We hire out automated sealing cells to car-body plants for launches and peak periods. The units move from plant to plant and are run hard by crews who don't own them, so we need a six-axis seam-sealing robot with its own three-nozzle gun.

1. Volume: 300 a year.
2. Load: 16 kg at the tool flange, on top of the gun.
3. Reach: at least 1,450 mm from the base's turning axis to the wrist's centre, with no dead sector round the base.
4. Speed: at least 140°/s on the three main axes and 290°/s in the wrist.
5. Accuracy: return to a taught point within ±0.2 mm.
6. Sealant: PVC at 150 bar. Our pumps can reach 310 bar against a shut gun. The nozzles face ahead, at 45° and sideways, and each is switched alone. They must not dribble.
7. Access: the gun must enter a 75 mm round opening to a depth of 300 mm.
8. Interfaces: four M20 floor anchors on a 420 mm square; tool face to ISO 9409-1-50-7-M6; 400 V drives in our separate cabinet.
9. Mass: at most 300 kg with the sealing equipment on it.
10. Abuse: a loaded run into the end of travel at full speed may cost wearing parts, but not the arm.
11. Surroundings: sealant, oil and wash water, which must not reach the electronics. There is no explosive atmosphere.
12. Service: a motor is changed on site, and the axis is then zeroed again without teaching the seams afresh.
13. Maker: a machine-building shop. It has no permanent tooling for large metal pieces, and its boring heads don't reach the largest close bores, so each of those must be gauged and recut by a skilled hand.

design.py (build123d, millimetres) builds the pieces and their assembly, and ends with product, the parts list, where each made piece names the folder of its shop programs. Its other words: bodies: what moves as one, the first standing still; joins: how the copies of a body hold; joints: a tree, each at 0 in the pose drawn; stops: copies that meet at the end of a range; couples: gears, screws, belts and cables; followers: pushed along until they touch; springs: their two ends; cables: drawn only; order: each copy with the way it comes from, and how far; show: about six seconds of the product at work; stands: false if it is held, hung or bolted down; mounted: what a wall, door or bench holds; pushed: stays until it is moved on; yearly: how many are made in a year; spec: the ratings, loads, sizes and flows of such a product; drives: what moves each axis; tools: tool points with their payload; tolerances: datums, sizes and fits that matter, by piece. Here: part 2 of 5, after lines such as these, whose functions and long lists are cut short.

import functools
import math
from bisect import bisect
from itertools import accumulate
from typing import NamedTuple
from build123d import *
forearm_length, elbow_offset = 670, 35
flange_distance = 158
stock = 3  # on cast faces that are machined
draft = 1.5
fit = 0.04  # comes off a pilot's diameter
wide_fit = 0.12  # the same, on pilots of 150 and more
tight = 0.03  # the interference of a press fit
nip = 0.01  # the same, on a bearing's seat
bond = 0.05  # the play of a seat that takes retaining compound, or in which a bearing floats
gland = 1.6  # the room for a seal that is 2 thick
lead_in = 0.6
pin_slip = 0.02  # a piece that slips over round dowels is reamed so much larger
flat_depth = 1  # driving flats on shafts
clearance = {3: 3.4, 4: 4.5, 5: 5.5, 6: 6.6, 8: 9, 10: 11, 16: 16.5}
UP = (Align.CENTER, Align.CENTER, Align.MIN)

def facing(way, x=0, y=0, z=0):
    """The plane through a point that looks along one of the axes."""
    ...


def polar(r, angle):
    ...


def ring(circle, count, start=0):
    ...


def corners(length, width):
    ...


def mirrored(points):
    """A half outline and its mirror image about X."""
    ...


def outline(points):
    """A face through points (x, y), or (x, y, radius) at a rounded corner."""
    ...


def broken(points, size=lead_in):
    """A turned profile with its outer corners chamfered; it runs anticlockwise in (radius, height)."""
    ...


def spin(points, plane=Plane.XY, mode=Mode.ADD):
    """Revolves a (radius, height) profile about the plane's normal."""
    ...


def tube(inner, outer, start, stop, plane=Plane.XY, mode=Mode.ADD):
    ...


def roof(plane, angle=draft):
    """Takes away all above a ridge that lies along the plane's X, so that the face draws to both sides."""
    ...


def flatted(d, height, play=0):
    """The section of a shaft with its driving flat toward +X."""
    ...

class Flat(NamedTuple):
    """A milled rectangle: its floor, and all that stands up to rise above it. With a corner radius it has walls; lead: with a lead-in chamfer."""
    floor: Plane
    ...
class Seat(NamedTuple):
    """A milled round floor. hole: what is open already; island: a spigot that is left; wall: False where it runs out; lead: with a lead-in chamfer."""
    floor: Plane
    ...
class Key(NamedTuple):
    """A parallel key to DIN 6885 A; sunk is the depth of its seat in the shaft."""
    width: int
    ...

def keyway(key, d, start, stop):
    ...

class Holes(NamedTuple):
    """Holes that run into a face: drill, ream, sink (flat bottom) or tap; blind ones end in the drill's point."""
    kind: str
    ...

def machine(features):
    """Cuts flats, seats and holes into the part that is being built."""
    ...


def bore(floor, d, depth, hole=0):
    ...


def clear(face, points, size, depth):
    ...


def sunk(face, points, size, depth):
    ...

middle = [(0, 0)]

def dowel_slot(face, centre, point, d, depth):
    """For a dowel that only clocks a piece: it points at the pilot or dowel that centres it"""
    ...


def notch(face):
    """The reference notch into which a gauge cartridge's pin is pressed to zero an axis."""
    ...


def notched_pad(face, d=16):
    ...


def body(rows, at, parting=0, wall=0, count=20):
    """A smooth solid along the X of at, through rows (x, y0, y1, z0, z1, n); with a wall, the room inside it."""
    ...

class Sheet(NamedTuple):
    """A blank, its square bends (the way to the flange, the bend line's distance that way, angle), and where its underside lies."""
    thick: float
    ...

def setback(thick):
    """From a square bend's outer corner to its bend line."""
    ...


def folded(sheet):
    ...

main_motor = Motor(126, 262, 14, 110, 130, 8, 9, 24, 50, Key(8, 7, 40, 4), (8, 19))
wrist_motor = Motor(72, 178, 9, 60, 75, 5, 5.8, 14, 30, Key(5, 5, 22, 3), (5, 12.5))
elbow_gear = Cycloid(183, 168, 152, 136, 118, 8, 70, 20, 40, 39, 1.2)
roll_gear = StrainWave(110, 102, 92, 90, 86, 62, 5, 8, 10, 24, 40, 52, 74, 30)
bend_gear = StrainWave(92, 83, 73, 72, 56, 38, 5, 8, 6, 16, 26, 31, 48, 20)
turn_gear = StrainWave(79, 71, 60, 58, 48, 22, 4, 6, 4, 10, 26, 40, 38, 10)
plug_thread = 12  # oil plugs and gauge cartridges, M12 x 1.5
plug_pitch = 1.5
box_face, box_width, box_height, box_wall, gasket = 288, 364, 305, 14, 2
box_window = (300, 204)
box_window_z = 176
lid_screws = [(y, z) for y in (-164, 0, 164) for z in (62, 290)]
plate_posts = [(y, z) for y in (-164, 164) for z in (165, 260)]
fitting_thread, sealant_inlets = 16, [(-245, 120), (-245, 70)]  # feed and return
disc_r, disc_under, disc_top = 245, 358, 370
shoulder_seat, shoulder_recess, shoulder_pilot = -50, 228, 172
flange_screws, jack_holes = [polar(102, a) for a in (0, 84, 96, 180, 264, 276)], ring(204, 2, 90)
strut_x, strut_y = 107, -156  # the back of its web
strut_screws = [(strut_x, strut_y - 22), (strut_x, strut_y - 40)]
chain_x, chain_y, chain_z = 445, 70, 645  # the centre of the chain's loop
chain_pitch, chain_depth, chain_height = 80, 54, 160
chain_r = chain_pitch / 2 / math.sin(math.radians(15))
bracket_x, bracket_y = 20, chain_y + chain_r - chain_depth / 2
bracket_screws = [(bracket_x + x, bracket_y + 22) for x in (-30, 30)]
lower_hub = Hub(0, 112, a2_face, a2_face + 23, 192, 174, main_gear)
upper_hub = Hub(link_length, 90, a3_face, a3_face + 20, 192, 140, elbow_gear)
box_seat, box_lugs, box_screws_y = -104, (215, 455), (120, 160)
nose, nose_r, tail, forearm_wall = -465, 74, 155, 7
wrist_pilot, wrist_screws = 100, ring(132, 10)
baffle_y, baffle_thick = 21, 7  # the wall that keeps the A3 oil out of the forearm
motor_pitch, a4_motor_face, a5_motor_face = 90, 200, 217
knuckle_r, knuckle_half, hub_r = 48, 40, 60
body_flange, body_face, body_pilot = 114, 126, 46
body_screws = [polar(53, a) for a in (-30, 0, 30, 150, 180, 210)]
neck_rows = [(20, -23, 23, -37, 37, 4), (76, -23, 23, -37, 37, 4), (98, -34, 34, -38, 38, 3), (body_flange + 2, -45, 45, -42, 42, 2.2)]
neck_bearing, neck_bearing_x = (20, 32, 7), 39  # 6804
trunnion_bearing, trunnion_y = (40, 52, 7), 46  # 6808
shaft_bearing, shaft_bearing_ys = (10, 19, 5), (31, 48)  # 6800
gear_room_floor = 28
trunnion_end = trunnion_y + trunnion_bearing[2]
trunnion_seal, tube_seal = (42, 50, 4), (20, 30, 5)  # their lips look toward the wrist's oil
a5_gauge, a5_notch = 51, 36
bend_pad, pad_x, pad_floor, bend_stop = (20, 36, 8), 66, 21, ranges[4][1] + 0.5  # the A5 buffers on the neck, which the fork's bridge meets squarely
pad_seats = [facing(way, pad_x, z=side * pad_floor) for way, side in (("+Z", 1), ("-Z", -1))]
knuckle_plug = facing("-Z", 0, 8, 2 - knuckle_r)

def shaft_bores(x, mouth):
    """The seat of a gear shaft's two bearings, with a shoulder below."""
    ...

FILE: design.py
body_cuts = [
    Seat(facing("-Y", y=-knuckle_half), 2 * knuckle_r + 4, stock, bend_gear.pilot - 12, wall=False),
    bore(facing("-Y", y=gear_room_floor), bend_gear.pilot, gear_room_floor + knuckle_half, bend_gear.pilot - 14),
    Seat(facing("-Y", y=gear_room_floor), bend_gear.pilot - 10, stock),
    Holes("tap", facing("-Y", y=-knuckle_half), bend_gear.case_screws, 4, 12),
    Seat(facing("+Y", y=trunnion_end), 56, stock, wall=False),
    Seat(facing("+Y", y=knuckle_half), 2 * knuckle_r + 4, trunnion_end - knuckle_half, island=trunnion_bearing[0] + nip, wall=False, lead=True),
    *shaft_bores(0, trunnion_end),
    Seat(facing("+X", body_face), 2 * hub_r + 4, stock, 24, wall=False),
    bore(facing("+X", body_face - 4), body_pilot, 4, 24),
    Seat(facing("+X", neck_bearing_x + 12), neck_bearing[1] + 2, body_face - neck_bearing_x - 16, 24),
    bore(facing("+X", neck_bearing_x), neck_bearing[1] + bond, 12, 24),
    *[Flat(Plane((body_flange - 8, side * knuckle_half, 0), (0, 0, 1), (0, side, 0)), 100, 16, hub_r - knuckle_half + 1) for side in (-1, 1)],  # under the screw heads
    clear(facing("+X", body_face), body_screws, 6, body_face - body_flange),
    *notched_pad(facing("+Y", a5_gauge, a5_notch), 8),
    *[Flat(seat, *bend_pad[:2], 5, 4.5) for seat in pad_seats],
    Seat(knuckle_plug, 16, 4),
    Holes("tap", knuckle_plug, middle, plug_thread, 13, True, plug_pitch),
]


@functools.cache
def wrist_body():
    with BuildPart() as wrist:
        tube(0, 2 * hub_r, body_flange - 5, body_face + stock, facing("+X"))
        roof(Plane((body_flange - 4, 0, 0), (0, 0, 1), (-1, 0, 0)))
        add(body(neck_rows, Plane.XZ, count=10))
        spin([(0, -knuckle_half - stock), (knuckle_r - 1, -knuckle_half - stock), (knuckle_r, 0), (knuckle_r - 1, knuckle_half + 2), (25, knuckle_half + 2, 2), (24, trunnion_end + stock), (0, trunnion_end + stock)], facing("+Y"))
        fillet(wrist.edges(Select.NEW), 4)
    return wrist.part


@functools.cache
def wrist_room():
    with BuildPart() as room:
        spin([(0, -knuckle_half - stock), (bend_gear.pilot / 2 - stock, -knuckle_half - stock), (bend_gear.pilot / 2 - 4, gear_room_floor - stock, 3), (0, gear_room_floor - stock)], facing("+Y"))
        tube(0, neck_bearing[1] - 5, 0, body_face + stock, facing("+X"))
    return room.part


def make_wrist_body():
    with BuildPart() as wrist:
        add(wrist_body())
        add(wrist_room(), mode=Mode.SUBTRACT)
        machine(body_cuts)
    return wrist.part


sleeve_bore, sleeve_length, sleeve_lead = trunnion_bearing[0] + nip - tight, trunnion_y - knuckle_half, (0.4, 0.8)  # the trunnion seal's hardened land, with a lead-in for its lip


def sleeve_profile(extra=0):
    inner, outer = sleeve_bore / 2 - extra, trunnion_seal[0] / 2 + extra
    return [(sleeve_bore / 2 + 0.3, 0), (outer, 0), (outer, sleeve_length - sleeve_lead[1] * (1 + extra / sleeve_lead[0])), (trunnion_seal[0] / 2 - sleeve_lead[0], sleeve_length),
            (inner, sleeve_length), (inner, 0.3 + extra)]


def make_trunnion_sleeve():
    with BuildPart() as sleeve:
        spin(sleeve_profile())
    return sleeve.part


# ------------------------------------------------------------------ Swing housing and cheek: the fork, in the same origin, the flange toward -X
cheek_r, cheek_front_r, cheek_inner, cheek_outer = 60, 52, 42, 78
spur_module, spur_teeth, spur_y, spur_width = 1.25, 60, 57, 10
cross_x = -spur_module * spur_teeth
cover_thick = 4
gear_case_floor, gear_case_rim, gear_case_d = 55, cheek_outer - cover_thick, spur_module * spur_teeth + 6
a6_face = 14 - flange_distance
bridge_front = a6_face + turn_gear.back
bridge_slope = [(x, (pad_floor + bend_pad[2] + x * math.sin(math.radians(bend_stop))) / math.cos(math.radians(bend_stop))) for x in (-knuckle_r - 3, -74)]
bridge_edge = mirrored([(*bridge_slope[0], 8), (*bridge_slope[1], 6), (bridge_front - stock, 41, 4)])
cover_screws = [(36, 36), (36, -36), (cross_x - 32, 32), (cross_x - 32, -32)]
holder_screws = [(cross_x / 2, 38), (cross_x / 2, -38)]
cheek_screws, cheek_dowel = [(x, z) for x in (-78, -103) for z in (-29, 29)], [(-92, 17)]
a5_face = -knuckle_half - bend_gear.back
cheek_arm, cap_d, cap_seat, cap_floor = -64, 62, -83, -76
bridge_plug = facing("-Z", -90, 0, -39)
gauge_holder, holder_nose, gauge_screws = (68, 20, 8), 10, [(40, 0), (52, 0)]  # of the A4 and A6 cartridges
A6_GAUGE = facing("-Y", 7 - flange_distance, cheek_arm + 2)

swing_cuts = [
    Flat(facing("+Y", cross_x / 2 + 5, gear_case_rim), 200, 130, stock),
    *[Seat(facing("+Y", x, gear_case_floor), gear_case_d, gear_case_rim - gear_case_floor) for x in (0, cross_x)],
    Seat(facing("+Y", y=cheek_inner - 1), trunnion_seal[1], gear_case_floor - cheek_inner + 1, 40),
    bore(facing("+Y", y=trunnion_y), trunnion_bearing[1] + bond, gear_case_floor - trunnion_y, trunnion_bearing[1] - 4),
    *shaft_bores(cross_x, gear_case_floor),
    Holes("tap", facing("+Y", y=gear_case_rim), cover_screws, 4, 10),
    Holes("tap", facing("+Y", y=gear_case_rim), holder_screws, 6, 16),
    Flat(facing("-Y", -86, -cheek_inner), 80, 96, stock),
    Seat(facing("-Y", cross_x, gear_room_floor), 32, gear_room_floor + cheek_inner),
    Holes("tap", facing("-Y", y=-cheek_inner), cheek_screws, 6, 16),
    Holes("ream", facing("-Y", y=-cheek_inner), cheek_dowel, 6, 9),
    Holes("tap", facing("+Y", a5_gauge, gear_case_rim), middle, plug_thread, 11, fine=plug_pitch),
    Holes("drill", facing("+Y", a5_gauge, gear_case_rim), middle, 6, gear_case_rim - cheek_inner, True),
    Seat(bridge_plug, 16, 4),
    Holes("tap", bridge_plug, middle, plug_thread, 11, fine=plug_pitch),
    Holes("drill", bridge_plug, middle, 6, 28, True),
    Flat(facing("-X", bridge_front, cheek_inner - 51), 100, 120, 10, 10),
    bore(facing("-X", a6_face + turn_gear.length + 1), turn_gear.pilot, turn_gear.length - turn_gear.back + 1),
    Seat(facing("-X", cross_x - 5), 30, cross_x - 5 - a6_face - turn_gear.length - 1),
    Holes("tap", facing("-X", bridge_front), turn_gear.case_screws, 4, 11),
]
cheek_cuts = [
    Flat(facing("+Y", cross_x / 2 + 5, -cheek_inner), 200, 130, stock),
    Seat(facing("+Y", y=a5_face + 2), bend_gear.flange + 6, -cheek_inner - a5_face - 2),
    bore(facing("+Y", y=a5_face), bend_gear.output, 2),
    Holes("ream", facing("+Y", y=-cheek_inner), [(x, -z) for x, z in cheek_dowel], 6, 9),
    clear(facing("+Y", y=-cheek_inner), cheek_screws, 6, 24),
    clear(facing("+Y", y=a5_face), bend_gear.output_screws, bend_gear.screw, 12),
    Seat(facing("-Y", y=cap_seat), 86, stock, wall=False),
    bore(facing("-Y", y=cap_floor), cap_d, cap_floor - cap_seat),
    sunk(facing("-Y", y=cheek_arm), cheek_screws, 6, 6.5),
    Flat(Plane(A6_GAUGE.location * Pos(41, 0)), 44, gauge_holder[1] + fit, 3, 4.5),
    Holes("tap", A6_GAUGE, gauge_screws, 5, 10),
]


def cheek_edge(inset=0):
    """The outline of the fork's cheeks: two circles and their tangents."""
    r, front = cheek_r - inset, cheek_front_r - inset
    angle = math.degrees(math.acos((front - r) / -cross_x))
    rear_corner, front_corner = math.tan(math.radians(angle / 2)), math.tan(math.radians(90 - angle / 2))
    return mirrored([(r, r * rear_corner, r), (cross_x - front, front * front_corner, front)])


@functools.cache
def swing_body():
    with BuildPart() as swing:
        extrude(facing("+Y", y=cheek_inner) * outline(cheek_edge()), gear_case_rim + stock - cheek_inner, taper=1)
        extrude(facing("-Y", y=cheek_inner) * outline(bridge_edge), 2 * cheek_inner + stock, taper=1)
        spin([(0, cheek_inner), (21, cheek_inner), (22, gear_case_floor + stock), (0, gear_case_floor + stock)], facing("+Y"), Mode.SUBTRACT)
        for x in (0, cross_x):
            spin([(0, gear_case_floor + stock), (gear_case_d / 2 - 2.5, gear_case_floor + stock, 3), (gear_case_d / 2 - 1.5, gear_case_rim + stock), (0, gear_case_rim + stock)], facing("+Y", x), Mode.SUBTRACT)
    return swing.part


@functools.cache
def swing_room():
    with BuildPart() as room:
        spin([(0, -cheek_inner - stock), (13.5, -cheek_inner - stock), (13.5, gear_room_floor - stock, 3), (0, gear_room_floor - stock)], facing("+Y", cross_x))
        step = a6_face + turn_gear.length + 1 - stock
        spin([(0, bridge_front - stock), (turn_gear.pilot / 2 - stock, bridge_front - stock), (turn_gear.pilot / 2 - stock, step, 3), (12, step), (12, cross_x - 4), (0, cross_x - 4)], facing("+X"))
    return room.part


def make_swing_housing():
    with BuildPart() as swing:
        add(swing_body())
        add(swing_room(), mode=Mode.SUBTRACT)
        machine(swing_cuts)
    return swing.part


@functools.cache
def cheek_body():
    with BuildPart() as cheek:
        extrude(facing("-Y", y=stock - cheek_inner) * outline(cheek_edge(1)), stock - cheek_inner - cheek_arm, taper=2)
        fillet(cheek.faces().sort_by(Axis.Y)[0].edges(), 3)
        spin([(0, stock - cheek_inner), (cheek_r + 1, stock - cheek_inner), (cheek_r, -cheek_outer, 8), (42, -cheek_outer, 3), (39, cap_seat - stock), (0, cap_seat - stock)], facing("+Y"))
    return cheek.part


@functools.cache
def cheek_room():
    with BuildPart() as room:
        spin([(0, stock - cheek_inner), (bend_gear.flange / 2, stock - cheek_inner), (bend_gear.flange / 2 - 1, a5_face + 2 + stock, 3), (0, a5_face + 2 + stock)], facing("+Y"))
    return room.part


def make_swing_cheek():
    with BuildPart() as cheek:
        add(cheek_body())
        add(cheek_room(), mode=Mode.SUBTRACT)
        machine(cheek_cuts)
    return cheek.part


holder_face = facing("+Z", z=gauge_holder[2])
gauge_holder_holes = [Holes("tap", holder_face, middle, plug_thread, gauge_holder[2], True, plug_pitch), clear(holder_face, gauge_screws, 5, gauge_holder[2])]


@functools.cache
def make_gauge_holder():
    with BuildPart() as holder:
        with Locations((gauge_holder[0] / 2 - holder_nose, 0)):
            Box(*gauge_holder, align=UP)
        machine(gauge_holder_holes)
    return holder.part


# ------------------------------------------------------------------ Turned pieces: profiles in (radius, height), axis along Z
shoulder_flange_d, shoulder_flange_thick, pad_height, pad_size = 220, 20, 38, 132
shoulder_plugs, shoulder_web = [(0, -74), (74, 0)], 10  # oil drain and level
pinion_shank = 20
a3_land, a3_cone = 25, 5  # the A3 pinion's teeth pass clear through its seal, and a cone leads the lip onto the land
a2_seal, a3_seal = (main_motor.shaft + 12, 50, 7), (a3_land, 35, 5)  # DIN 3760, on the input gears
shoulder_flange_profile = broken([  # its spigot is H7/js6 in the column: the screws draw it in, and two more jack it out
    (80, -6.5), (shoulder_pilot / 2, -6.5), (shoulder_pilot / 2, 0), (shoulder_flange_d / 2, 0), (shoulder_flange_d / 2, shoulder_flange_thick),
    (88, shoulder_flange_thick), (88, pad_height), (main_motor.pilot / 2, pad_height), (main_motor.pilot / 2, pad_height - 5), (22, pad_height - 5),
    (22, shoulder_web + a2_seal[2]), (a2_seal[1] / 2, shoulder_web + a2_seal[2]), (a2_seal[1] / 2, shoulder_web), (80, shoulder_web)])
shoulder_flange_cuts = [
    *[Flat(Plane((*polar(pad_size / 2 + 15, a), shoulder_flange_thick), (*polar(1, a + 90), 0)), pad_size, 30, pad_height - shoulder_flange_thick) for a in (0, 90, 180, 270)],
    Holes("tap", facing("+Z", z=pad_height), main_motor.screws, main_motor.screw, 19),
    clear(facing("+Z", z=shoulder_flange_thick), flange_screws, 6, shoulder_flange_thick),
    sunk(facing("+Z", z=shoulder_flange_thick), flange_screws, 6, 6.5),
    Holes("tap", facing("+Z", z=shoulder_flange_thick), jack_holes, 6, shoulder_flange_thick, True),
    Holes("tap", facing("+Z", z=shoulder_flange_thick), shoulder_plugs, plug_thread, shoulder_flange_thick - shoulder_web, True, plug_pitch),
]


def make_shoulder_flange():
    with BuildPart() as flange:
        spin(shoulder_flange_profile)
        machine(shoulder_flange_cuts)
    return flange.part


baffle_r, baffle_lip, baffle_hole_r = (elbow_gear.pilot - wide_fit - fit) / 2, baffle_thick - a3_seal[2], a3_land / 2 + 2.5
baffle_profile = broken([(baffle_hole_r, 0), (baffle_r, 0), (baffle_r, baffle_thick), (a3_seal[1] / 2, baffle_thick), (a3_seal[1] / 2, baffle_lip), (baffle_hole_r, baffle_lip)])


def make_oil_baffle():
    with BuildPart() as baffle:
        spin(baffle_profile)
    return baffle.part


# Wrist housing and roll hub: heights are distances from the wrist's centre
a4_face, housing_front, housing_back = 150, 170, forearm_length + nose
a4_seat = a4_face + roll_gear.back
# The A4 reducer has an oil room of its own: a seal in the housing's back wall runs on the A4 tube, and one in the wave generator on the A5 tube
a4_seal, housing_seal = (roll_gear.shaft, 42, 7), (1.15, 2)  # DIN 3760; the room for the O-ring on the reducer's pilot
oil_room_back = a4_face + roll_gear.length + 5
a4_seal_floor, generator_seat = oil_room_back + a4_seal[2], (a4_face + 17, a4_face + 17 + tube_seal[2])
wrist_housing_profile = broken([
    (roll_gear.flange / 2 + 1, housing_front), (nose_r, housing_front), (nose_r, housing_back), ((wrist_pilot - fit) / 2, housing_back),
    ((wrist_pilot - fit) / 2, housing_back + 6), (30, housing_back + 6), (30, a4_seal_floor + 3), (17, a4_seal_floor + 3), (17, a4_seal_floor), (a4_seal[1] / 2, a4_seal_floor),
    (a4_seal[1] / 2, oil_room_back), (roll_gear.pilot / 2, oil_room_back), (roll_gear.pilot / 2, a4_seat + housing_seal[1]), (roll_gear.pilot / 2 + housing_seal[0], a4_seat + housing_seal[1]),
    (roll_gear.pilot / 2 + housing_seal[0], a4_seat), (roll_gear.flange / 2 + 1, a4_seat)], 0.4)
small_plug = (10, 8)  # M10 x 1: one fills from above, the other drains
housing_plugs = [Plane((*polar(nose_r, a), housing_back - 7.5), (0, 0, 1), (*polar(1, a), 0)) for a in (90, 306)]
housing_jig_holes = [holes for plane in housing_plugs for holes in (Holes("tap", plane, middle, small_plug[0], 11, fine=1), Holes("drill", plane, middle, 5, nose_r - roll_gear.pilot / 2 + 1, True))]
a4_gauge = 143
A4_GAUGE = Plane((0, 4 - nose_r, a4_gauge), (0, 0, 1), (0, -1, 0))
wrist_housing_cuts = [
    clear(facing("-Z", z=housing_front), wrist_screws, 6, housing_back - housing_front),
    Holes("tap", facing("-Z", z=a4_seat), roll_gear.case_screws, 4, 11),
    Flat(Plane(A4_GAUGE.location * Pos((housing_front + housing_back) / 2 - a4_gauge, 0)), housing_back - housing_front, gauge_holder[1] + fit, 4),
    Holes("tap", A4_GAUGE, gauge_screws, 5, 10),
]
floating_r, steady_x = (neck_bearing[1] + bond) / 2, body_face + 1  # a third bearing keeps the A5 shaft from whirling under 7,500 rpm
steady_floor, seal_floor = steady_x + neck_bearing[2], a4_face - tube_seal[2]
roll_hub_profile = broken([
    (floating_r, body_face - 3), ((body_pilot - fit) / 2, body_face - 3), ((body_pilot - fit) / 2, body_face), (hub_r, body_face), (hub_r, housing_front - 2),
    (roll_gear.nose / 2 + 2, housing_front - 2), (roll_gear.nose / 2 + 2, a4_face + 6), (roll_gear.output / 2, a4_face + 6), (roll_gear.output / 2, a4_face),
    (tube_seal[1] / 2, a4_face), (tube_seal[1] / 2, seal_floor), (13, seal_floor), (13, steady_floor), (floating_r, steady_floor)])
roll_hub_notch = notch(facing("-Y", y=-hub_r, z=a4_gauge))
roll_hub_cuts = [
    Holes("tap", facing("-Z", z=body_face), body_screws, 6, 15),
    clear(facing("-Z", z=body_face), roll_gear.output_screws, roll_gear.screw, a4_face - body_face),
    sunk(facing("-Z", z=body_face), roll_gear.output_screws, roll_gear.screw, 9),
]


def make_wrist_housing():
    with BuildPart() as housing:
        spin(wrist_housing_profile)
        machine(wrist_housing_cuts + housing_jig_holes)
    return housing.part


def make_roll_hub():
    with BuildPart() as hub:
        spin(roll_hub_profile)
        machine([*roll_hub_cuts, roll_hub_notch])
    return hub.part


cap_profile = broken([(0, 0), (28, 0), (28, -5), ((cap_d + 3 * tight) / 2, -5), ((cap_d + 3 * tight) / 2, 0), (36, 0), (36, 3), (25, 3), (23, 6), (0, 6)])


def make_cheek_cap():
    with BuildPart() as cap:
        spin(cap_profile)
    return cap.part


# Tool flange to ISO 9409-1-50-7-M6
tool_d, tool_circle, tool_bore, tool_thick, tool_recess, output_bore = 63, 50, 31.5, flange_distance + a6_face, 9, 12
tool_holes = ring(tool_circle, 8)
tool_flange_profile = broken([
    (0, -3), ((output_bore - fit) / 2, -3), ((output_bore - fit) / 2, 0), (tool_d / 2, 0), (tool_d / 2, tool_thick), (tool_bore / 2, tool_thick),
    (tool_bore / 2, tool_thick - tool_recess), (0, tool_thick - tool_recess)])
tool_flange_cuts = [
    Holes("tap", facing("+Z", z=tool_thick), tool_holes[1:], 6, tool_thick, True),
    Holes("ream", facing("+Z", z=tool_thick), tool_holes[:1], 6, 8),
    clear(facing("+Z", z=tool_thick - tool_recess), turn_gear.output_screws, turn_gear.screw, tool_thick - tool_recess),
    notch(facing("-X", -tool_d / 2, z=a6_face - A6_GAUGE.origin.X)),
]


def make_tool_flange():
    with BuildPart() as flange:
        spin(tool_flange_profile)
        machine(tool_flange_cuts)
    return flange.part


# ------------------------------------------------------------------ Wrist drive: three shafts, one inside the other
class Shaft(NamedTuple):
    """A ground shaft; front and back are values of the forearm's X. The gear on its front stops at the end of its flat.
    eased is the length, from the front, that is brought to a sliding fit; grooves are (diameter, X, width)."""
    d: int
    bore: float
    front: int
    back: int
    flat: int
    eased: float = math.inf
    grooves: tuple = ()

    @property
    def length(self):
        return self.back - self.front

    @property
    def seat(self):
        return self.d - fit, 0, min(self.eased, self.length)

    @property
    def cut_grooves(self):
        return [(d, x - self.front, width) for d, x, width in self.grooves]


class Pulley(NamedTuple):
    """For HTD 5M belts; teeth, set_screw and key_middle are heights. On a tube it is bonded, and a set screw bears on its key."""
    profile: list
    teeth: int
    bore: int
    key: Key
    key_middle: float = 0
    set_screw: float = 0

    @property
    def length(self):
        return max(z for _, z in self.profile)

    def key_seat(self, start=0):
        return self.key.seat(self.bore, start + self.key_middle)


snap_ring, small_snap_ring, e_clip = (19.2, 22.3, 1.2), (9.5, 11.5, 0.8), (7, 14, 0.9)  # groove, outside, thickness
thrust_washer, stop_washer, needle_bearing = (10 + fit, 16, 3), (10 + fit, 13, 1), (10, 14, 12)  # HK1012-2RS
snap_xs = [neck_bearing_x + x - forearm_length for x in (-snap_ring[2], neck_bearing[2])]  # they locate the A5 shaft, and through it the A6 shaft
a4_shaft = Shaft(roll_gear.shaft, 22, generator_seat[1] + 1 - forearm_length, 175, a4_face + roll_gear.length - generator_seat[1] - 1)
a5_shaft = Shaft(bend_gear.shaft, 13.6, 22 - forearm_length, 210, 11, grooves=tuple((snap_ring[0], x, snap_ring[2]) for x in snap_xs))

# The A6 shaft is located at its front alone: the gear's thrust washer lies before the needle bearing, a washer and a snap ring behind it, 16 apart.
# Its back is a greased spline that floats in the motor's socket, 225 from the last bush, so that 0.1 off the motor's axis bends it with 3 N
a6_float = 0.1
stop_washer_x = a5_shaft.front + needle_bearing[2] + a6_float
spline_module, spline_teeth, spline_angle, spline_play = 0.5, 19, 20, 0.02  # side fit; ISO 4156 but for the gear hob's angle and root
spline_span, spline_neck = (218, 234), (8, 6)
a6_shaft = Shaft(turn_gear.shaft, 0, 10 - forearm_length, spline_span[1], 9, 9,
                 ((small_snap_ring[0], stop_washer_x + stop_washer[2], small_snap_ring[2]), (spline_neck[0], spline_span[0] - spline_neck[1], spline_neck[1])))
guide_bush, bush_sleeve = (a6_shaft.d + fit, 12, 12), a5_shaft.bore + 0.3  # three of them part the A6 shaft into spans of 225 at most, which whirl at 24,000 rpm
belt_pitch, belt_width, belt_back, pulley_teeth, pulley_d, pulley_width, pulley_flange = 5, 9, 1.8, 30, 46.6, 13, 52
groove_width, groove_depth = 3.2, 2.2
a4_belt, a5_belt = a4_motor_face - 30, a5_motor_face - 30  # where the teeth begin


def flanged(hub):
    """The outside of a pulley whose hub lies below its flange."""
    return [(hub / 2, 0), (hub / 2, 11), (pulley_flange / 2, 11), (pulley_flange / 2, 13), (pulley_d / 2, 13), (pulley_d / 2, 13 + pulley_width)]


pulley_seat = neck_bearing[1] - 1.5 * nip  # the belt's pull goes round this outer ring, so it is pressed in; the pulley is steel, and keeps that fit when warm
pulley_boss, pulley_washer, set_screw_length = 27, (5.5, 18, 2), 6  # a screw in the motor's shaft clamps its pulley to the shoulder, which holds 8 Nm without the key
motor_pulley = Pulley(broken([(wrist_motor.shaft / 2, 0), *flanged(28), (11, 26), (11, pulley_boss), (wrist_motor.shaft / 2, pulley_boss)], 0.4), 13, wrist_motor.shaft, wrist_motor.key)
a4_pulley = Pulley(broken([(a4_shaft.d / 2, 0), *flanged(44), (pulley_seat / 2, 26), (pulley_seat / 2, 19), (a4_shaft.d / 2, 19)], 0.4), 13, a4_shaft.d,
                   Key(3, 3, 14, 2.3), 8.5, 5.5)  # its key lies deeper, so that the keyway spares the bearing's seat
a5_pulley = Pulley(broken([(a5_shaft.d / 2, 0), (pulley_flange / 2, 0), (pulley_flange / 2, 2), (pulley_d / 2, 2), (pulley_d / 2, 15), (17, 15), (17, 25), (a5_shaft.d / 2, 25)], 0.4), 2, a5_shaft.d,
                   Key(3, 3, 14, 1.8), 16, 20)


def set_screw_hole(pulley):
    return Holes("tap", facing("+X", pulley.bore / 2 + 7, z=pulley.set_screw), middle, 5, 9, True)


def shaft_cuts(shaft):
    """The flat on its front, and on a tube the seat of its pulley's key."""
    keys = [pulley.key_seat(belt - pulley.teeth - shaft.front) for pulley, belt in ((a4_pulley, a4_belt), (a5_pulley, a5_belt)) if pulley.bore == shaft.d]
    return [Flat(facing("+X", shaft.d / 2 - flat_depth, z=shaft.flat / 2 - 0.5), shaft.d, shaft.flat + 1, flat_depth), *keys]


needle_seat = Holes("ream", facing("-Z"), middle, needle_bearing[1] - 2 * nip, needle_bearing[2] + 1)


def splined(height, play=0):
    """The section of the A6 shaft's spline, or with play that of its socket."""
    pitch_r = spline_module * spline_teeth / 2
    with BuildSketch(Plane.XY.offset(height)) as section:
        Circle(a6_shaft.d / 2 + 10 * play)
        with PolarLocations(0, spline_teeth):
            add(Face(tooth_gap(spline_module, pitch_r, spline_angle, -2 * play, 0.5 if play else 1.25)), mode=Mode.SUBTRACT)
    return section.sketch


def make_shaft(shaft):
    with BuildPart() as part:
        inner, outer = shaft.bore / 2, shaft.d / 2
        spin([(inner, 0), (outer - lead_in, 0), (outer, lead_in), (outer, shaft.length - lead_in), (outer - lead_in, shaft.length), (inner, shaft.length)])
        for d, start, stop in (shaft.seat, *((d, z, z + width) for d, z, width in shaft.cut_grooves)):
            tube(d, shaft.d + 1, start, stop, mode=Mode.SUBTRACT)
        machine(shaft_cuts(shaft) + [needle_seat] * (shaft == a5_shaft))
        if shaft == a6_shaft:
            with BuildSketch(Plane.XY.offset(spline_span[0] - shaft.front)):
                with PolarLocations(0, spline_teeth):
                    add(Face(tooth_gap(spline_module, spline_module * spline_teeth / 2, spline_angle, 0)))
            extrude(amount=spline_span[1] - spline_span[0], dir=(0, 0, 1), mode=Mode.SUBTRACT)
    return part.part


def make_pulley(pulley):
    with BuildPart() as part:
        spin(pulley.profile)
        with BuildSketch(Plane.XY.offset(pulley.teeth)):
            with PolarLocations(pulley_d / 2, pulley_teeth):
                SlotOverall(2 * groove_depth, groove_width)
        extrude(amount=pulley_width, mode=Mode.SUBTRACT)
        keyway(pulley.key, pulley.bore, 0, pulley.length)
        if pulley.set_screw:
            machine([set_screw_hole(pulley)])
    return part.part


@functools.cache
def make_belt():
    """HTD 330-5M-9, round two pulleys on the Y axis."""
    with BuildPart() as belt:
        with BuildSketch():
            with Locations((0, motor_pitch / 2)):
                SlotCenterToCenter(motor_pitch, pulley_d + 2 * belt_back, 90)
                SlotCenterToCenter(motor_pitch, pulley_d, 90, mode=Mode.SUBTRACT)
            r = pulley_d / 2 - 0.6
            wraps = [(x, y + motor_pitch * (y > 1e-6)) for x, y in ring(2 * r, pulley_teeth) if abs(y) > 1e-6]
            with Locations(*wraps, *[(x, y) for x in (-r, r) for y in range(0, motor_pitch + 1, belt_pitch)]):
                Circle(groove_width / 2 - 0.25)
        extrude(amount=belt_width)
    return belt.part


# Gear shafts and spur gears in the fork; heights are values of the wrist's Y
backlash, gear_seat, gear_key = 0.1, 9, Key(3, 3, 8, 1.8)
collar = (shaft_bearing_ys[0] + shaft_bearing[2], shaft_bearing_ys[1])
mitre_seat, bearing_seat = (shaft_bearing[0] - fit, 10, 19), shaft_bearing[0] + nip  # ground


def gear_shaft_profile(seat=bearing_seat):
    return broken([(0, mitre_seat[1]), (seat / 2, mitre_seat[1]), (seat / 2, collar[0]), (6, collar[0]), (6, collar[1]), (seat / 2, collar[1]),
                   (seat / 2, spur_y), ((gear_seat - fit) / 2, spur_y), ((gear_seat - fit) / 2, gear_case_rim - 1), (0, gear_case_rim - 1)], 0.25)


clip_groove = (e_clip[0], spur_y + spur_width, e_clip[2] + 0.05)  # DIN 6799: diameter, from, width
key_seat = gear_key.seat(gear_seat, spur_y + spur_width / 2 + 0.5)
gear_shaft_cuts = [Flat(facing("+X", shaft_bearing[0] / 2 - flat_depth, z=14), shaft_bearing[0], 10, flat_depth), key_seat]
spur_profile = broken([(gear_seat / 2, 0), (spur_module * (spur_teeth + 2) / 2, 0), (spur_module * (spur_teeth + 2) / 2, spur_width), (gear_seat / 2, spur_width)], 0.3)


def tooth_gap(module, pitch_r, angle=20, play=backlash, dedendum=1.25):
    """The gap between two involute teeth, centred on the X axis."""
    base, involute = pitch_r * math.cos(math.radians(angle)), lambda a: math.tan(a) - a
    radii = [pitch_r + module * h for h in (-dedendum, -0.48 * dedendum, 0, 0.6, 1.3)]
    half = lambda r: (math.pi * module / 4 + play / 2) / pitch_r + involute(math.acos(min(base / r, 1))) - involute(math.radians(angle))
    right, left = ([Vector(*polar(r, side * math.degrees(half(r)))) for r in radii] for side in (-1, 1))
    return Wire([Edge.make_spline(right), Edge.make_line(right[-1], left[-1]), Edge.make_spline(left[::-1]), Edge.make_line(left[0], right[0])])


@functools.cache
def make_gear_shaft():
    with BuildPart() as shaft:
        spin(gear_shaft_profile())
        tube(mitre_seat[0], bearing_seat + 1, *mitre_seat[1:], mode=Mode.SUBTRACT)
        tube(clip_groove[0], gear_seat, clip_groove[1], clip_groove[1] + clip_groove[2], mode=Mode.SUBTRACT)
        machine(gear_shaft_cuts)
    return shaft.part


@functools.cache
def make_spur_gear():
    with BuildPart() as gear:
        spin(spur_profile)
        with BuildSketch():
            with PolarLocations(0, spur_teeth, 180 / spur_teeth):
                add(Face(tooth_gap(spur_module, spur_module * spur_teeth / 2)))
        extrude(amount=spur_width, dir=(0, 0, 1), mode=Mode.SUBTRACT)
        keyway(gear_key, gear_seat, 0, spur_width)
    return gear.part


class Mitre(NamedTuple):
    """A stock mitre gear; its apex is the origin, and back is its mounting distance."""
    module: float
    teeth: int
    bore: int
    hub: int
    back: int


large_mitre, small_mitre = Mitre(1.5, 32, a5_shaft.d, 28, 33), Mitre(1.25, 20, a6_shaft.d, 16, 19)

@functools.cache
def make_mitre_gear(mitre):
    r, slant, toe = mitre.module * mitre.teeth / 2, mitre.module * math.sqrt(0.5), 0.75
    tip, root, heel = (r + slant, r - slant), (r - 1.5 * slant, r + 1.5 * slant), (r - 2.5 * slant, r + 2.5 * slant)
    back_cone = Plane((0, 0, 2 * r), (1, 0, -1), (1, 0, 1)) * tooth_gap(mitre.module, r * math.sqrt(2))
    gap = Solid.make_loft([back_cone.scale(size, about=(0, 0, 0)) for size in (0.65, 1.1)], ruled=True)
    with BuildPart() as gear:
        spin([(0, toe * root[1]), (toe * root[0], toe * root[1]), (toe * tip[0], toe * tip[1]), tip, heel, (mitre.hub / 2, heel[1]),
              (mitre.hub / 2, mitre.back - 1), (mitre.hub / 2 - 1, mitre.back), (0, mitre.back)])
        with PolarLocations(0, mitre.teeth, 180 / mitre.teeth):
            add(gap, mode=Mode.SUBTRACT)
        extrude(flatted(mitre.bore, 0), mitre.back, mode=Mode.SUBTRACT)
        extrude(flatted(mitre.bore + 2 * lead_in, mitre.back), -lead_in, taper=45, mode=Mode.SUBTRACT)
    return gear.part


# ------------------------------------------------------------------ Gun: heights are distances from the tool flange, +X toward the hose bracket
gun_length, union_front, union_flange, union_tail, lance_d = 620, 223, (76, 12), 25, 30
barrel_d, barrel_end, barrel_flange, lance_flange, lance_end = 55, 361, 10, 8, 495
block_size, manifold_back, block_back, block_front, head_front = 45, lance_end - 8, 519, 576, 610
adapter_thick, adapter_height, adapter_r, socket_floor = 12, 45, 19, 15
union_screws = [(-flange_distance - z, 0) for z in (70, 88)]

# Three cone points, unevenly spaced, clock the union and draw its shoulder onto the adapter
cone_screws = [Plane((*polar(adapter_r, a), 30), (0, 0, 1), (*polar(1, a), 0)) for a in (0, 110, 250)]
dimple_depth, dimple_draw = 3, 0.3

# Sealant and pilot air run in drilled passages, with an O-ring at each dowelled joint
air_angles, sealant_angles, passage_d, passage_r, passage_seal = (90, 210, 330), (30, 150), 6, 10, (8.2, 0.8)
passages = [polar(passage_r, a) for a in air_angles + sealant_angles]
barrel_screws, lance_screws = ring(66, 4, 45), ring(43, 4, 45)
gun_dowels = [polar(21.5, a) for a in (0, 170)]  # not opposite, so that each joint goes together one way only
lance_pin, block_pins, small_dowel = [(0, -10)], [(-19, 3), (19, 3)], (3, 16)
sealant_ports, port_d, port_seal = [polar(15, a) for a in sealant_angles], 4, (7, 1.2)
block_screws, screw_floor = corners(34, 34), block_front + 7  # they clamp with 31 kN at least; 310 bar inside the three head seals is 6 kN

# Three needle valves. Air comes through a piston's tail to its front, and lifts it with 140 N at 6 bar against a spring of 100 to 110 N.
# At 310 bar the sealant pushes an open needle back with 55 N, its packing drags 17 N and the three O-rings 11, which leaves 17 N to shut it;
# to open it, 17 N are left without pressure, and more with it
needle_places, needle_d, needle_shank, needle_lift = [polar(11.5, a) for a in air_angles], 1.5, 2, 1.5
cylinder_d, cylinder_floor, tail_d, tail_floor, tail_seal = 18, block_back + 30, 5, block_back - 5, (7.5, 2)
spring_washer, valve_spring = (5.3, 15, 1.2), {"wire": 1.8, "outer": 15, "active_coils": 7, "free_length": 36, "fitted_length": 21}
spring_foot = block_back + spring_washer[2]
piston_back = spring_foot + valve_spring["fitted_length"]
piston_front, piston_nose, needle_grip = piston_back + 6, piston_back + 17, 5
piston_groove = (cylinder_d - 2.5, piston_back + 2, 2)
packing, valve_seat = (needle_d, 5, 3), (1.2, 6, 4)  # bore, outside, length
# An O-ring keeps the air from the packing's heel, and a weep hole between the two lets out what either leaks
nose_floor, needle_seal, weep_d = piston_nose + 1.3, (3.2, 1.3), 1.5
# Each needle stands in a chamber with an O-ring of its own. Slanting holes join the chambers to feed and return, which meet in the first
chamber_d, chamber_floor, head_seal, feed_d = 6, block_front - 9, (9, 1.2), 3
chamber_feeds, port_end = [(0, 0), (0, 1), (1, 1), (2, 0)], block_front - 16  # chamber and port
facet, nozzle_thread = 20, 8


def from_behind(points):
    """The same places, in a plane that looks toward -Z."""
    return [(x, -y) for x, y in points]


def passage_cuts(start, stop):
    """Drilled from both ends, with the seats of their O-rings in the rear face."""
    rear, front, depth = facing("-Z", z=start), facing("+Z", z=stop), (stop - start) / 2 + 0.5
    return [Holes("drill", rear, from_behind(passages), passage_d, depth), Holes("sink", rear, from_behind(passages), *passage_seal),
            Holes("drill", front, passages, passage_d, depth), Holes("ream", rear, from_behind(gun_dowels[:1]), 6, 9), dowel_slot(rear, *from_behind(gun_dowels), 6, 9)]


adapter_profile = broken([
    (0, -4), ((tool_bore - fit) / 2, -4), ((tool_bore - fit) / 2, 0), (tool_d / 2, 0), (tool_d / 2, adapter_thick), (adapter_r, adapter_thick), (adapter_r, adapter_height),
    (union_tail / 2, adapter_height), (union_tail / 2, socket_floor), (0, socket_floor)])
adapter_cuts = [clear(facing("+Z", z=adapter_thick), tool_holes[1::2], 6, adapter_thick), Holes("ream", facing("+Z", z=adapter_thick), tool_holes[:1], 6 + pin_slip, adapter_thick, True)]
adapter_jig_holes = [Holes("tap", plane, middle, 6, 9, True) for plane in cone_screws]
barrel_profile = broken([(0, union_front), (union_flange[0] / 2, union_front), (union_flange[0] / 2, union_front + barrel_flange), (barrel_d / 2, union_front + barrel_flange),
                         (barrel_d / 2, barrel_end), (0, barrel_end)])
barrel_cuts = [*passage_cuts(union_front, barrel_end), clear(facing("-Z", z=union_front), barrel_screws, 5, barrel_flange),
               Holes("tap", facing("+Z", z=barrel_end), lance_screws, 5, 15), Holes("ream", facing("+Z", z=barrel_end), gun_dowels, 6, 9)]
lance_profile = broken([(0, barrel_end), (barrel_d / 2, barrel_end), (barrel_d / 2, barrel_end + lance_flange), ((lance_d - fit) / 2, barrel_end + lance_flange),
                        ((lance_d - fit) / 2, lance_end), (0, lance_end)], 0.4)
lance_cuts = [*passage_cuts(barrel_end, lance_end)[:3], Holes("ream", facing("-Z", z=barrel_end), from_behind(gun_dowels), 6 + pin_slip, lance_flange, True),
              clear(facing("-Z", z=barrel_end), lance_screws, 5, lance_flange), Holes("tap", facing("+Z", z=lance_end), middle, 6, 16),
              Holes("ream", facing("+Z", z=lance_end), lance_pin, small_dowel[0], 9)]
manifold_face, manifold_floor = facing("+Z", z=block_back), facing("-Z", z=lance_end)
manifold_cuts = [
    bore(manifold_floor, lance_d, lance_end - manifold_back),
    Holes("sink", manifold_floor, from_behind(passages), *passage_seal),
    Holes("drill", manifold_floor, from_behind(polar(passage_r + 0.5, a) for a in air_angles), 3, tail_floor - lance_end, True),
    Holes("ream", manifold_floor, from_behind(lance_pin), small_dowel[0], 9),
    clear(manifold_face, middle, 6, block_back - lance_end),
    sunk(manifold_face, middle, 6, 7),
    Holes("sink", manifold_face, needle_places, tail_d + 0.1, block_back - tail_floor),
    Holes("sink", manifold_face, needle_places, *tail_seal),
    Holes("sink", manifold_face, sealant_ports, *port_seal),
    Holes("ream", manifold_face, block_pins, small_dowel[0], 9),
    Holes("tap", manifold_face, block_screws, 5, 18),
]
manifold_jig_holes = [Holes("drill", Plane((*port, block_back), z_dir=Vector(*port, block_back) - Vector(*polar(passage_r + 0.5, a), lance_end)), middle, port_d, block_back - lance_end + 1, True)
                      for port, a in zip(sealant_ports, sealant_angles)]
block_rear, block_face, chamber = facing("-Z", z=block_back), facing("+Z", z=block_front), facing("+Z", z=chamber_floor)
block_cuts = [
    *[Seat(facing("+Z", x, y, chamber_floor), chamber_d, block_front - chamber_floor) for x, y in needle_places],
    Holes("sink", block_face, needle_places, *head_seal),
    Holes("sink", chamber, needle_places, *packing[1:]),
    Holes("ream", block_face, block_pins, small_dowel[0], 9),
    clear(block_face, block_screws, 5, block_front - block_back),
    *[bore(facing("-Z", x, y, cylinder_floor), cylinder_d, cylinder_floor - block_back) for x, y in needle_places],
    Holes("sink", facing("-Z", z=cylinder_floor), from_behind(needle_places), 8, nose_floor - cylinder_floor),
    Holes("sink", facing("-Z", z=cylinder_floor), from_behind(needle_places), needle_seal[0], nose_floor + needle_seal[1] - cylinder_floor),
    Holes("drill", chamber, needle_places, needle_d + 0.1, chamber_floor - nose_floor - 1, True),
    Holes("drill", block_rear, from_behind(sealant_ports), port_d, port_end + 1 - block_back),
    Holes("ream", block_rear, from_behind(block_pins), small_dowel[0] + pin_slip, 9),
]


def feed_hole(needle, port):
    """Drilled through the chamber's mouth, under the seat of its O-ring."""
    start, stop = Vector(*needle_places[needle], block_front - 2), Vector(*sealant_ports[port], port_end)
    return Holes("drill", Plane(start, z_dir=start - stop), middle, feed_d, (start - stop).length)


block_jig_holes = [feed_hole(*pair) for pair in chamber_feeds]
block_flanks = [("+Y", (0, block_size / 2)), ("-X", (-block_size / 2, needle_places[1][1])), ("+X", (block_size / 2, needle_places[2][1]))]  # beside each needle
block_jig_holes += [Holes("drill", facing(way, *spot, block_back + 8), middle, 2, 6, True) for way, spot in block_flanks]  # they vent the springs' rooms
weep_z = (nose_floor + needle_seal[1] + chamber_floor - packing[2]) / 2
block_jig_holes += [Holes("drill", facing(way, *spot, weep_z), middle, weep_d, math.dist(spot, needle), True) for (way, spot), needle in zip(block_flanks, needle_places)]
nozzle_planes = [
    facing("+Y", 0, block_size / 2, head_front - 16),
    Plane((5 - block_size / 2, needle_places[1][1], head_front - facet + 5), (0, 1, 0), (-1, 0, 1)),
    facing("+Z", *needle_places[2], head_front),
]
head_cuts = [
    *[Seat(facing("-Z", x, y, block_front + valve_seat[2]), valve_seat[1] - tight, valve_seat[2]) for x, y in needle_places],
    *[Holes("drill", facing("-Z", x, y, block_front), middle, 2, depth) for (x, y), depth in zip(needle_places, (18, 11, 22))],
    Holes("ream", facing("-Z", z=block_front), from_behind(block_pins), small_dowel[0] + pin_slip, 9),
    clear(facing("+Z", z=head_front), block_screws, 5, head_front - block_front),
    Holes("sink", facing("+Z", z=head_front), block_screws, 9, head_front - screw_floor),
    *[Holes("tap", plane, middle, nozzle_thread, 10, fine=1) for plane in nozzle_planes],
]
facet_cut = Flat(Plane(((facet - block_size) / 2, 0, head_front - facet / 2), (0, 1, 0), (-1, 0, 1)), 60, 32, 15)
piston_profile = broken([
    (0, tail_floor + needle_lift), (tail_d / 2, tail_floor + needle_lift), (tail_d / 2, piston_back), (cylinder_d / 2 - 0.05, piston_back), (cylinder_d / 2 - 0.05, piston_front),
    (3, piston_front), (3, piston_nose), (0, piston_nose)], 0.3)
piston_holes = [Holes("drill", facing("-Z", z=tail_floor + needle_lift), middle, 3, 35), Holes("ream", facing("+Z", z=piston_nose), middle, needle_shank + bond, needle_grip),
                Holes("drill", facing("+X", 3, z=piston_front + 2), middle, 2, 6, True)]


def make_gun_adapter():
    with BuildPart() as adapter:
        spin(adapter_profile)
        machine(adapter_cuts + adapter_jig_holes)
    return adapter.part


def make_gun_barrel():
    with BuildPart() as barrel:
        spin(barrel_profile)
        machine(barrel_cuts)
    return barrel.part


def make_lance():
    with BuildPart() as lance:
        spin(lance_profile)
        machine(lance_cuts)
    return lance.part


def make_manifold():
    with BuildPart() as manifold:
        with Locations((0, 0, manifold_back)):
            Box(block_size, block_size, block_back - manifold_back, align=UP)
        machine(manifold_cuts + manifold_jig_holes)
    return manifold.part


def make_valve_block():
    with BuildPart() as block:
        with Locations((0, 0, block_back)):
            Box(block_size, block_size, block_front - block_back, align=UP)
        machine(block_cuts + block_jig_holes)
    return block.part


def make_nozzle_head():
    with BuildPart() as head:
        with Locations((0, 0, block_front)):
            Box(block_size, block_size, head_front - block_front, align=UP)
        machine([facet_cut, *head_cuts])
    return head.part


@functools.cache
def make_piston():
    with BuildPart() as piston:
        spin(piston_profile)
        tube(piston_groove[0], cylinder_d, piston_groove[1], piston_groove[1] + piston_groove[2], mode=Mode.SUBTRACT)
        machine(piston_holes)
    return piston.part


def make_valve_spring():
    return make_ring(valve_spring["outer"] - 2 * valve_spring["wire"], valve_spring["outer"], valve_spring["fitted_length"])


# ------------------------------------------------------------------ Sheet metal, each piece in the frame of the link that carries it
hub_cover_thick, lid_thick, plate_thick, post_height, bracket_thick, strut_thick, box_thick = 3, 4, 4, 24, 5, 3, 2
sole_thick, stay_thick = 8, 6  # the strut's foot and the chain bracket
lid_face = box_face + gland + lid_thick
lower_cover, upper_cover = (Sheet(hub_cover_thick, 2 * hub.r - 12, rounds=[(hub.cover_screws, clearance[5])]) for hub in (lower_hub, upper_hub))
gear_cover = Sheet(cover_thick, cheek_edge(1), rounds=[(cover_screws, clearance[4]), (holder_screws, clearance[6]), ([(a5_gauge, 0)], plug_thread + 0.2)], plane=facing("+Y", y=gear_case_rim))

board_size, board_thick, board_z, standoff = (160, 100), 1.6, 160, 12
board_holes = [(x * (board_size[0] / 2 - 5), y * (board_size[1] / 2 - 5)) for x in (-1, 0, 1) for y in (-1, 1)]
board_sockets = [(x, 33) for x in (-64, -44, -17, 18, 56)]  # resolvers and thermistors of A1, of A2, of A3 and A4, of A5 and A6; supply and data. No two are alike
board_posts = [(y, board_z + z) for y, z in board_holes]
connector_places, connector_holes = [(y, 252) for y in (-120, -40, 40, 120)], corners(32, 130)  # size 24 B
grommet_hole, drain_place = 32, [(120, 104)]
lid_edge = [(-178, 52, 6), (178, 52, 6), (178, 301, 6), (-178, 301, 6)]
lid_gasket = Sheet(gasket, lid_edge, rounds=[(lid_screws + plate_posts, clearance[6])], windows=[([(0, box_window_z)], *box_window, 16)], plane=facing("+X", box_face))
box_lid = Sheet(lid_thick, lid_edge, rounds=[(lid_screws + plate_posts, clearance[6]), (connector_places, grommet_hole), (drain_place, clearance[16])], plane=facing("+X", lid_face - lid_thick))

# A gasketed hood on the lid shuts the board off from sealant, oil and wash water; its cables leave downward through glands
hood_room, hood_depth, hood_wall, hood_rim, hood_flange = (board_size[0] + 6, board_size[1] + 6), 45, 3, 15, 3.5
hood_screws = corners(hood_room[0] + hood_rim + hood_wall, 70) + corners(88, hood_room[1] + hood_rim + hood_wall)
hood_edge = [(x * (hood_room[0] / 2 + hood_rim), y * (hood_room[1] / 2 + hood_rim), 12) for x, y in ((-1, -1), (1, -1), (1, 1), (-1, 1))]
hood_gasket = Sheet(gasket, hood_edge, rounds=[(hood_screws, clearance[4])], windows=[(middle, *hood_room, 4)])
small_gland, gland_height, hood_gland_xs, gland_nut = 16, 30, (-66, -22, 22, 66), (22, 5)
hood_side = Plane((0, -hood_room[1] / 2 - hood_wall, 0), (1, 0, 0), (0, *polar(1, 180 - draft)))
hood_outlets = Holes("drill", hood_side, [(x, gland_height) for x in hood_gland_xs], clearance[small_gland], hood_wall, True)
hood_holes = clear(facing("+Z", z=hood_flange), hood_screws, 4, hood_flange)
lid_jig_holes = [Holes("ream", facing("+X", lid_face), board_posts, 4.2, lid_thick, True),
                 Holes("tap", facing("-X", lid_face - lid_thick, z=board_z), hood_screws, 4, lid_thick, True)]


@functools.cache
def hood_form(wall):
    """The outside of the hood, or with no wall the room in it."""
    with BuildPart() as form:
        with BuildSketch():
            RectangleRounded(hood_room[0] + 2 * wall, hood_room[1] + 2 * wall, 4 + wall)
        extrude(amount=hood_depth + wall, taper=draft)
        fillet(form.faces().sort_by(Axis.Z)[-1].edges(), 1.5 + wall)
        if wall:
            extrude(outline(hood_edge), hood_flange, taper=draft)
    return form.part


def make_board_hood():
    with BuildPart() as hood:
        add(hood_form(hood_wall))
        add(hood_form(0), mode=Mode.SUBTRACT)
        machine([hood_holes, hood_outlets])
    return hood.part


plate_back, plate_width, plate_span, plate_flange = lid_face + post_height, 364, (145, 350), 22
connector_screws = [(y + u, z + v) for y, z in connector_places for u, v in connector_holes]
plate_bend = plate_width / 2 - setback(plate_thick)
plate_edge = plate_bend + plate_flange - setback(plate_thick)
connector_size, connector_window = (43, 140), (35, 112)
connector_plate = Sheet(plate_thick, [(-plate_edge, plate_span[0], 4), (plate_edge, plate_span[0], 4), (plate_edge, plate_span[1], 4), (-plate_edge, plate_span[1], 4)],
                        [("+X", plate_bend, -90), ("-X", plate_bend, -90)], [(plate_posts, clearance[6]), (connector_screws, clearance[4])], [(connector_places, *connector_window, 3)], facing("+X", plate_back))

# A back shell closes each connector: a gasket seals it to the plate, and the grommet's flange to the lid
shell_depth, shell_wall = post_height - 2 * gland, 3.8
shell_gasket = Sheet(gasket, [(x * connector_size[0] / 2, y * connector_size[1] / 2, 2) for x, y in ((-1, -1), (1, -1), (1, 1), (-1, 1))],
                     rounds=[(connector_holes, clearance[4])], windows=[(middle, *connector_window, 6.5)])
shell_cuts = [Flat(facing("+Z", z=shell_wall), *connector_window, shell_depth - shell_wall, 6.5), Seat(facing("+Z", z=-0.5), grommet_hole - 1, shell_wall + 0.5),
              Holes("tap", facing("+Z", z=shell_depth), connector_holes, 4, 12)]


@functools.cache
def make_back_shell():
    with BuildPart() as shell:
        Box(*connector_size, shell_depth, align=UP)
        machine(shell_cuts)
    return shell.part


strut_width, strut_depth, strut_foot_top, strut_top = 45, 30, disc_top + sole_thick, 865
strut_bend = strut_width / 2 - setback(strut_thick)
strut_edge = strut_bend + strut_depth - setback(strut_thick)
strut_side, fitting_screws = strut_x + strut_width / 2, [(strut_y - 19, z) for z in (590, 675, 760)]
strut = Sheet(strut_thick, [(-strut_edge, strut_foot_top), (strut_edge, strut_foot_top), (strut_edge, strut_top, 6), (-strut_edge, strut_top, 6)],
              [("+X", strut_bend, 90), ("-X", strut_bend, 90)], windows=[([(0, z) for z in range(420, 850, 100)], 11, 34, 5)], plane=facing("-Y", strut_x, strut_y))
strut_jig_holes = [clear(facing("+X", strut_side), fitting_screws, 6, strut_thick)]
strut_foot = Sheet(sole_thick, [(strut_x - 28, strut_y - 52, 14), (strut_x + 28, strut_y - 52, 14), (strut_x + 28, strut_y + 6, 10), (strut_x - 28, strut_y + 6, 10)],
                   rounds=[(strut_screws, clearance[8])], plane=facing("+Z", z=disc_top))

near_links, far_links, chain_screw_inset, chain_screws_z = 3, 2, 25, (chain_z - 40, chain_z + 40)
near_y = chain_y - chain_r
chain_joints = ([(chain_x - k * chain_pitch, near_y) for k in range(near_links + 1, 0, -1)] + [(chain_x + x, chain_y + y) for x, y in (polar(chain_r, a) for a in range(-90, 91, 30))]
                + [(chain_x - k * chain_pitch, chain_y + chain_r) for k in range(1, far_links + 2)])
near_screw_x, far_screw_x = (chain_x - count * chain_pitch - chain_screw_inset for count in (near_links, far_links))
fitting_places = [(near_y, chain_z + z) for z in (13, -33)]
bulkhead_stud, nipple = 30, 14  # the thread of a coupling or the drain valve, and how much of it the hose's nut takes
tee_x, tee_branch, tee_length = strut_side + bulkhead_stud - nipple, 68, 86  # the branch leaves between two cross bars of the chain
fitting_bend = near_y + chain_depth / 2 + bracket_thick - setback(bracket_thick)
fitting_hole = fitting_bend + near_screw_x - strut_side - setback(bracket_thick)
fitting_plate = Sheet(bracket_thick, [(strut_y - strut_depth, 572, 4), (fitting_hole + 16, 572, 4), (fitting_hole + 16, 720, 4), (fitting_bend - 22, 720), (strut_y, 782, 4), (strut_y - strut_depth, 782, 4)],
                      [("+X", fitting_bend, 90)], [(fitting_screws + [(fitting_hole, z) for z in chain_screws_z], clearance[6]), (fitting_places, clearance[fitting_thread])],
                      plane=facing("+X", strut_side))

bracket_bend = disc_top + setback(stay_thick)
bracket_hole = bracket_bend - (bracket_screws[0][1] - bracket_y + stay_thick - setback(stay_thick))
chain_bracket = Sheet(stay_thick, [(bracket_x - 50, bracket_hole - 15, 8), (bracket_x + 50, bracket_hole - 15, 8), (bracket_x + 50, 530, 30), (bracket_x + 105, 585, 30),
                                      (far_screw_x + 18, 585, 6), (far_screw_x + 18, 695, 6), (190, 742, 6), (bracket_x - 50, 742, 6)],
                      [("-Y", -bracket_bend, -90)], [([(x, bracket_hole) for x, _ in bracket_screws], clearance[8]), ([(far_screw_x, z) for z in chain_screws_z], clearance[6])],
                      plane=facing("-Y", y=bracket_y))
relief_x, relief_z = 90, 660  # the clamp that holds the conduit to the valve box
relief_seat = facing("+Y", relief_x, bracket_y, relief_z)
bracket_jig_holes = [Holes("tap", relief_seat, middle, 6, stay_thick, True)]

box_length, box_inside, box_depth, box_lip, conduit_thread = 380, 146, 106, 22, 48
VALVE_BOX = Plane((box_seat, 157, 335), (0, -1, 0), (-1, 0, 0))
box_screws = [(VALVE_BOX.origin.Y - y, z - VALVE_BOX.origin.Z) for y in box_screws_y for z in box_lugs]
box_cover_screws = corners(110, box_length - 26)
terminal_place, regulator_place, circulation_place, valve_feet = (0, 6), (0, -78), (0, 146), [(-42, 0), (42, 0)]
terminal_socket = (-20, -31.5)
valve_screws = [(x + u, y + v) for x, y in (terminal_place, regulator_place, circulation_place) for u, v in valve_feet]
hose_outlet = (0, 75)
end_bend = box_length / 2 - setback(box_thick)
lip_bend = end_bend + box_depth - 2 * setback(box_thick)
inlet_x, inlet_height = -38, 50
box_inlet = end_bend + inlet_height - setback(box_thick)
lip_edge = lip_bend + box_lip - setback(box_thick)
tray_side = [(box_inside / 2, lip_bend - 8), (box_inside / 2 - box_thick, lip_bend - 4), (box_inside / 2 - box_thick, lip_edge, 3)]
valve_tray = Sheet(box_thick, mirrored(tray_side + [(-x, *rest) for x, *rest in tray_side[::-1]]),
                   [("+Y", lip_bend, 90), ("-Y", lip_bend, 90), ("+Y", end_bend, 90), ("-Y", end_bend, 90)],
                   [(box_screws, clearance[6]), ([(inlet_x, -box_inlet)], conduit_thread + 0.5)], plane=VALVE_BOX)
clinch_hole = 5.4
tray_jig_holes = [Holes("ream", VALVE_BOX.offset(z), points, clinch_hole, box_thick, True) for z, points in ((box_depth, box_cover_screws), (box_thick, valve_screws))]
side_bend = box_inside / 2 + 0.5 + box_thick - setback(box_thick)
valve_cover = Sheet(box_thick, [(x * (side_bend + box_depth + box_thick - setback(box_thick)), y * box_length / 2, 3) for x, y in ((-1, -1), (1, -1), (1, 1), (-1, 1))],
                    [("+X", side_bend, -90), ("-X", side_bend, -90)], [(box_cover_screws, clearance[4]), ([hose_outlet], conduit_thread + 0.5)], plane=VALVE_BOX.offset(box_depth))

holder_thick, holder_x, holder_y = 5, 26, 205
holder_bend = holder_x - setback(holder_thick)
holder_hole = holder_bend + holder_y - cheek_outer - setback(holder_thick)
hose_bracket = Sheet(holder_thick, mirrored([(holder_hole + 36, 36, 30), (holder_hole - 36, 36, 20), (holder_hole - 60, 28, 20), (0, 28, 6), (cross_x / 2 + 12, 48, 6), (cross_x / 2 - 12, 48, 6),
                                             (cross_x, 24, 6), (union_screws[1][0] - 12, 24, 8)]),
                     [("+X", holder_bend, 90)], [(holder_screws + union_screws, clearance[6]), ([(holder_hole, 0)], conduit_thread + 0.5)], plane=facing("+Y", y=cheek_outer))


def make_sheet(sheet, holes=()):
    with BuildPart() as part:
        add(folded(sheet))
        machine(holes)
    return part.part


def make_resolver_board():
    with BuildPart() as board:
        with BuildSketch():
            Rectangle(*board_size)
            with Locations(*board_holes):
                Circle(1.6, mode=Mode.SUBTRACT)
        extrude(amount=board_thick)
    return board.part


# ------------------------------------------------------------------ Bought: servo motors
plug_d, plug_length, socket_thread = 27, 58, 23
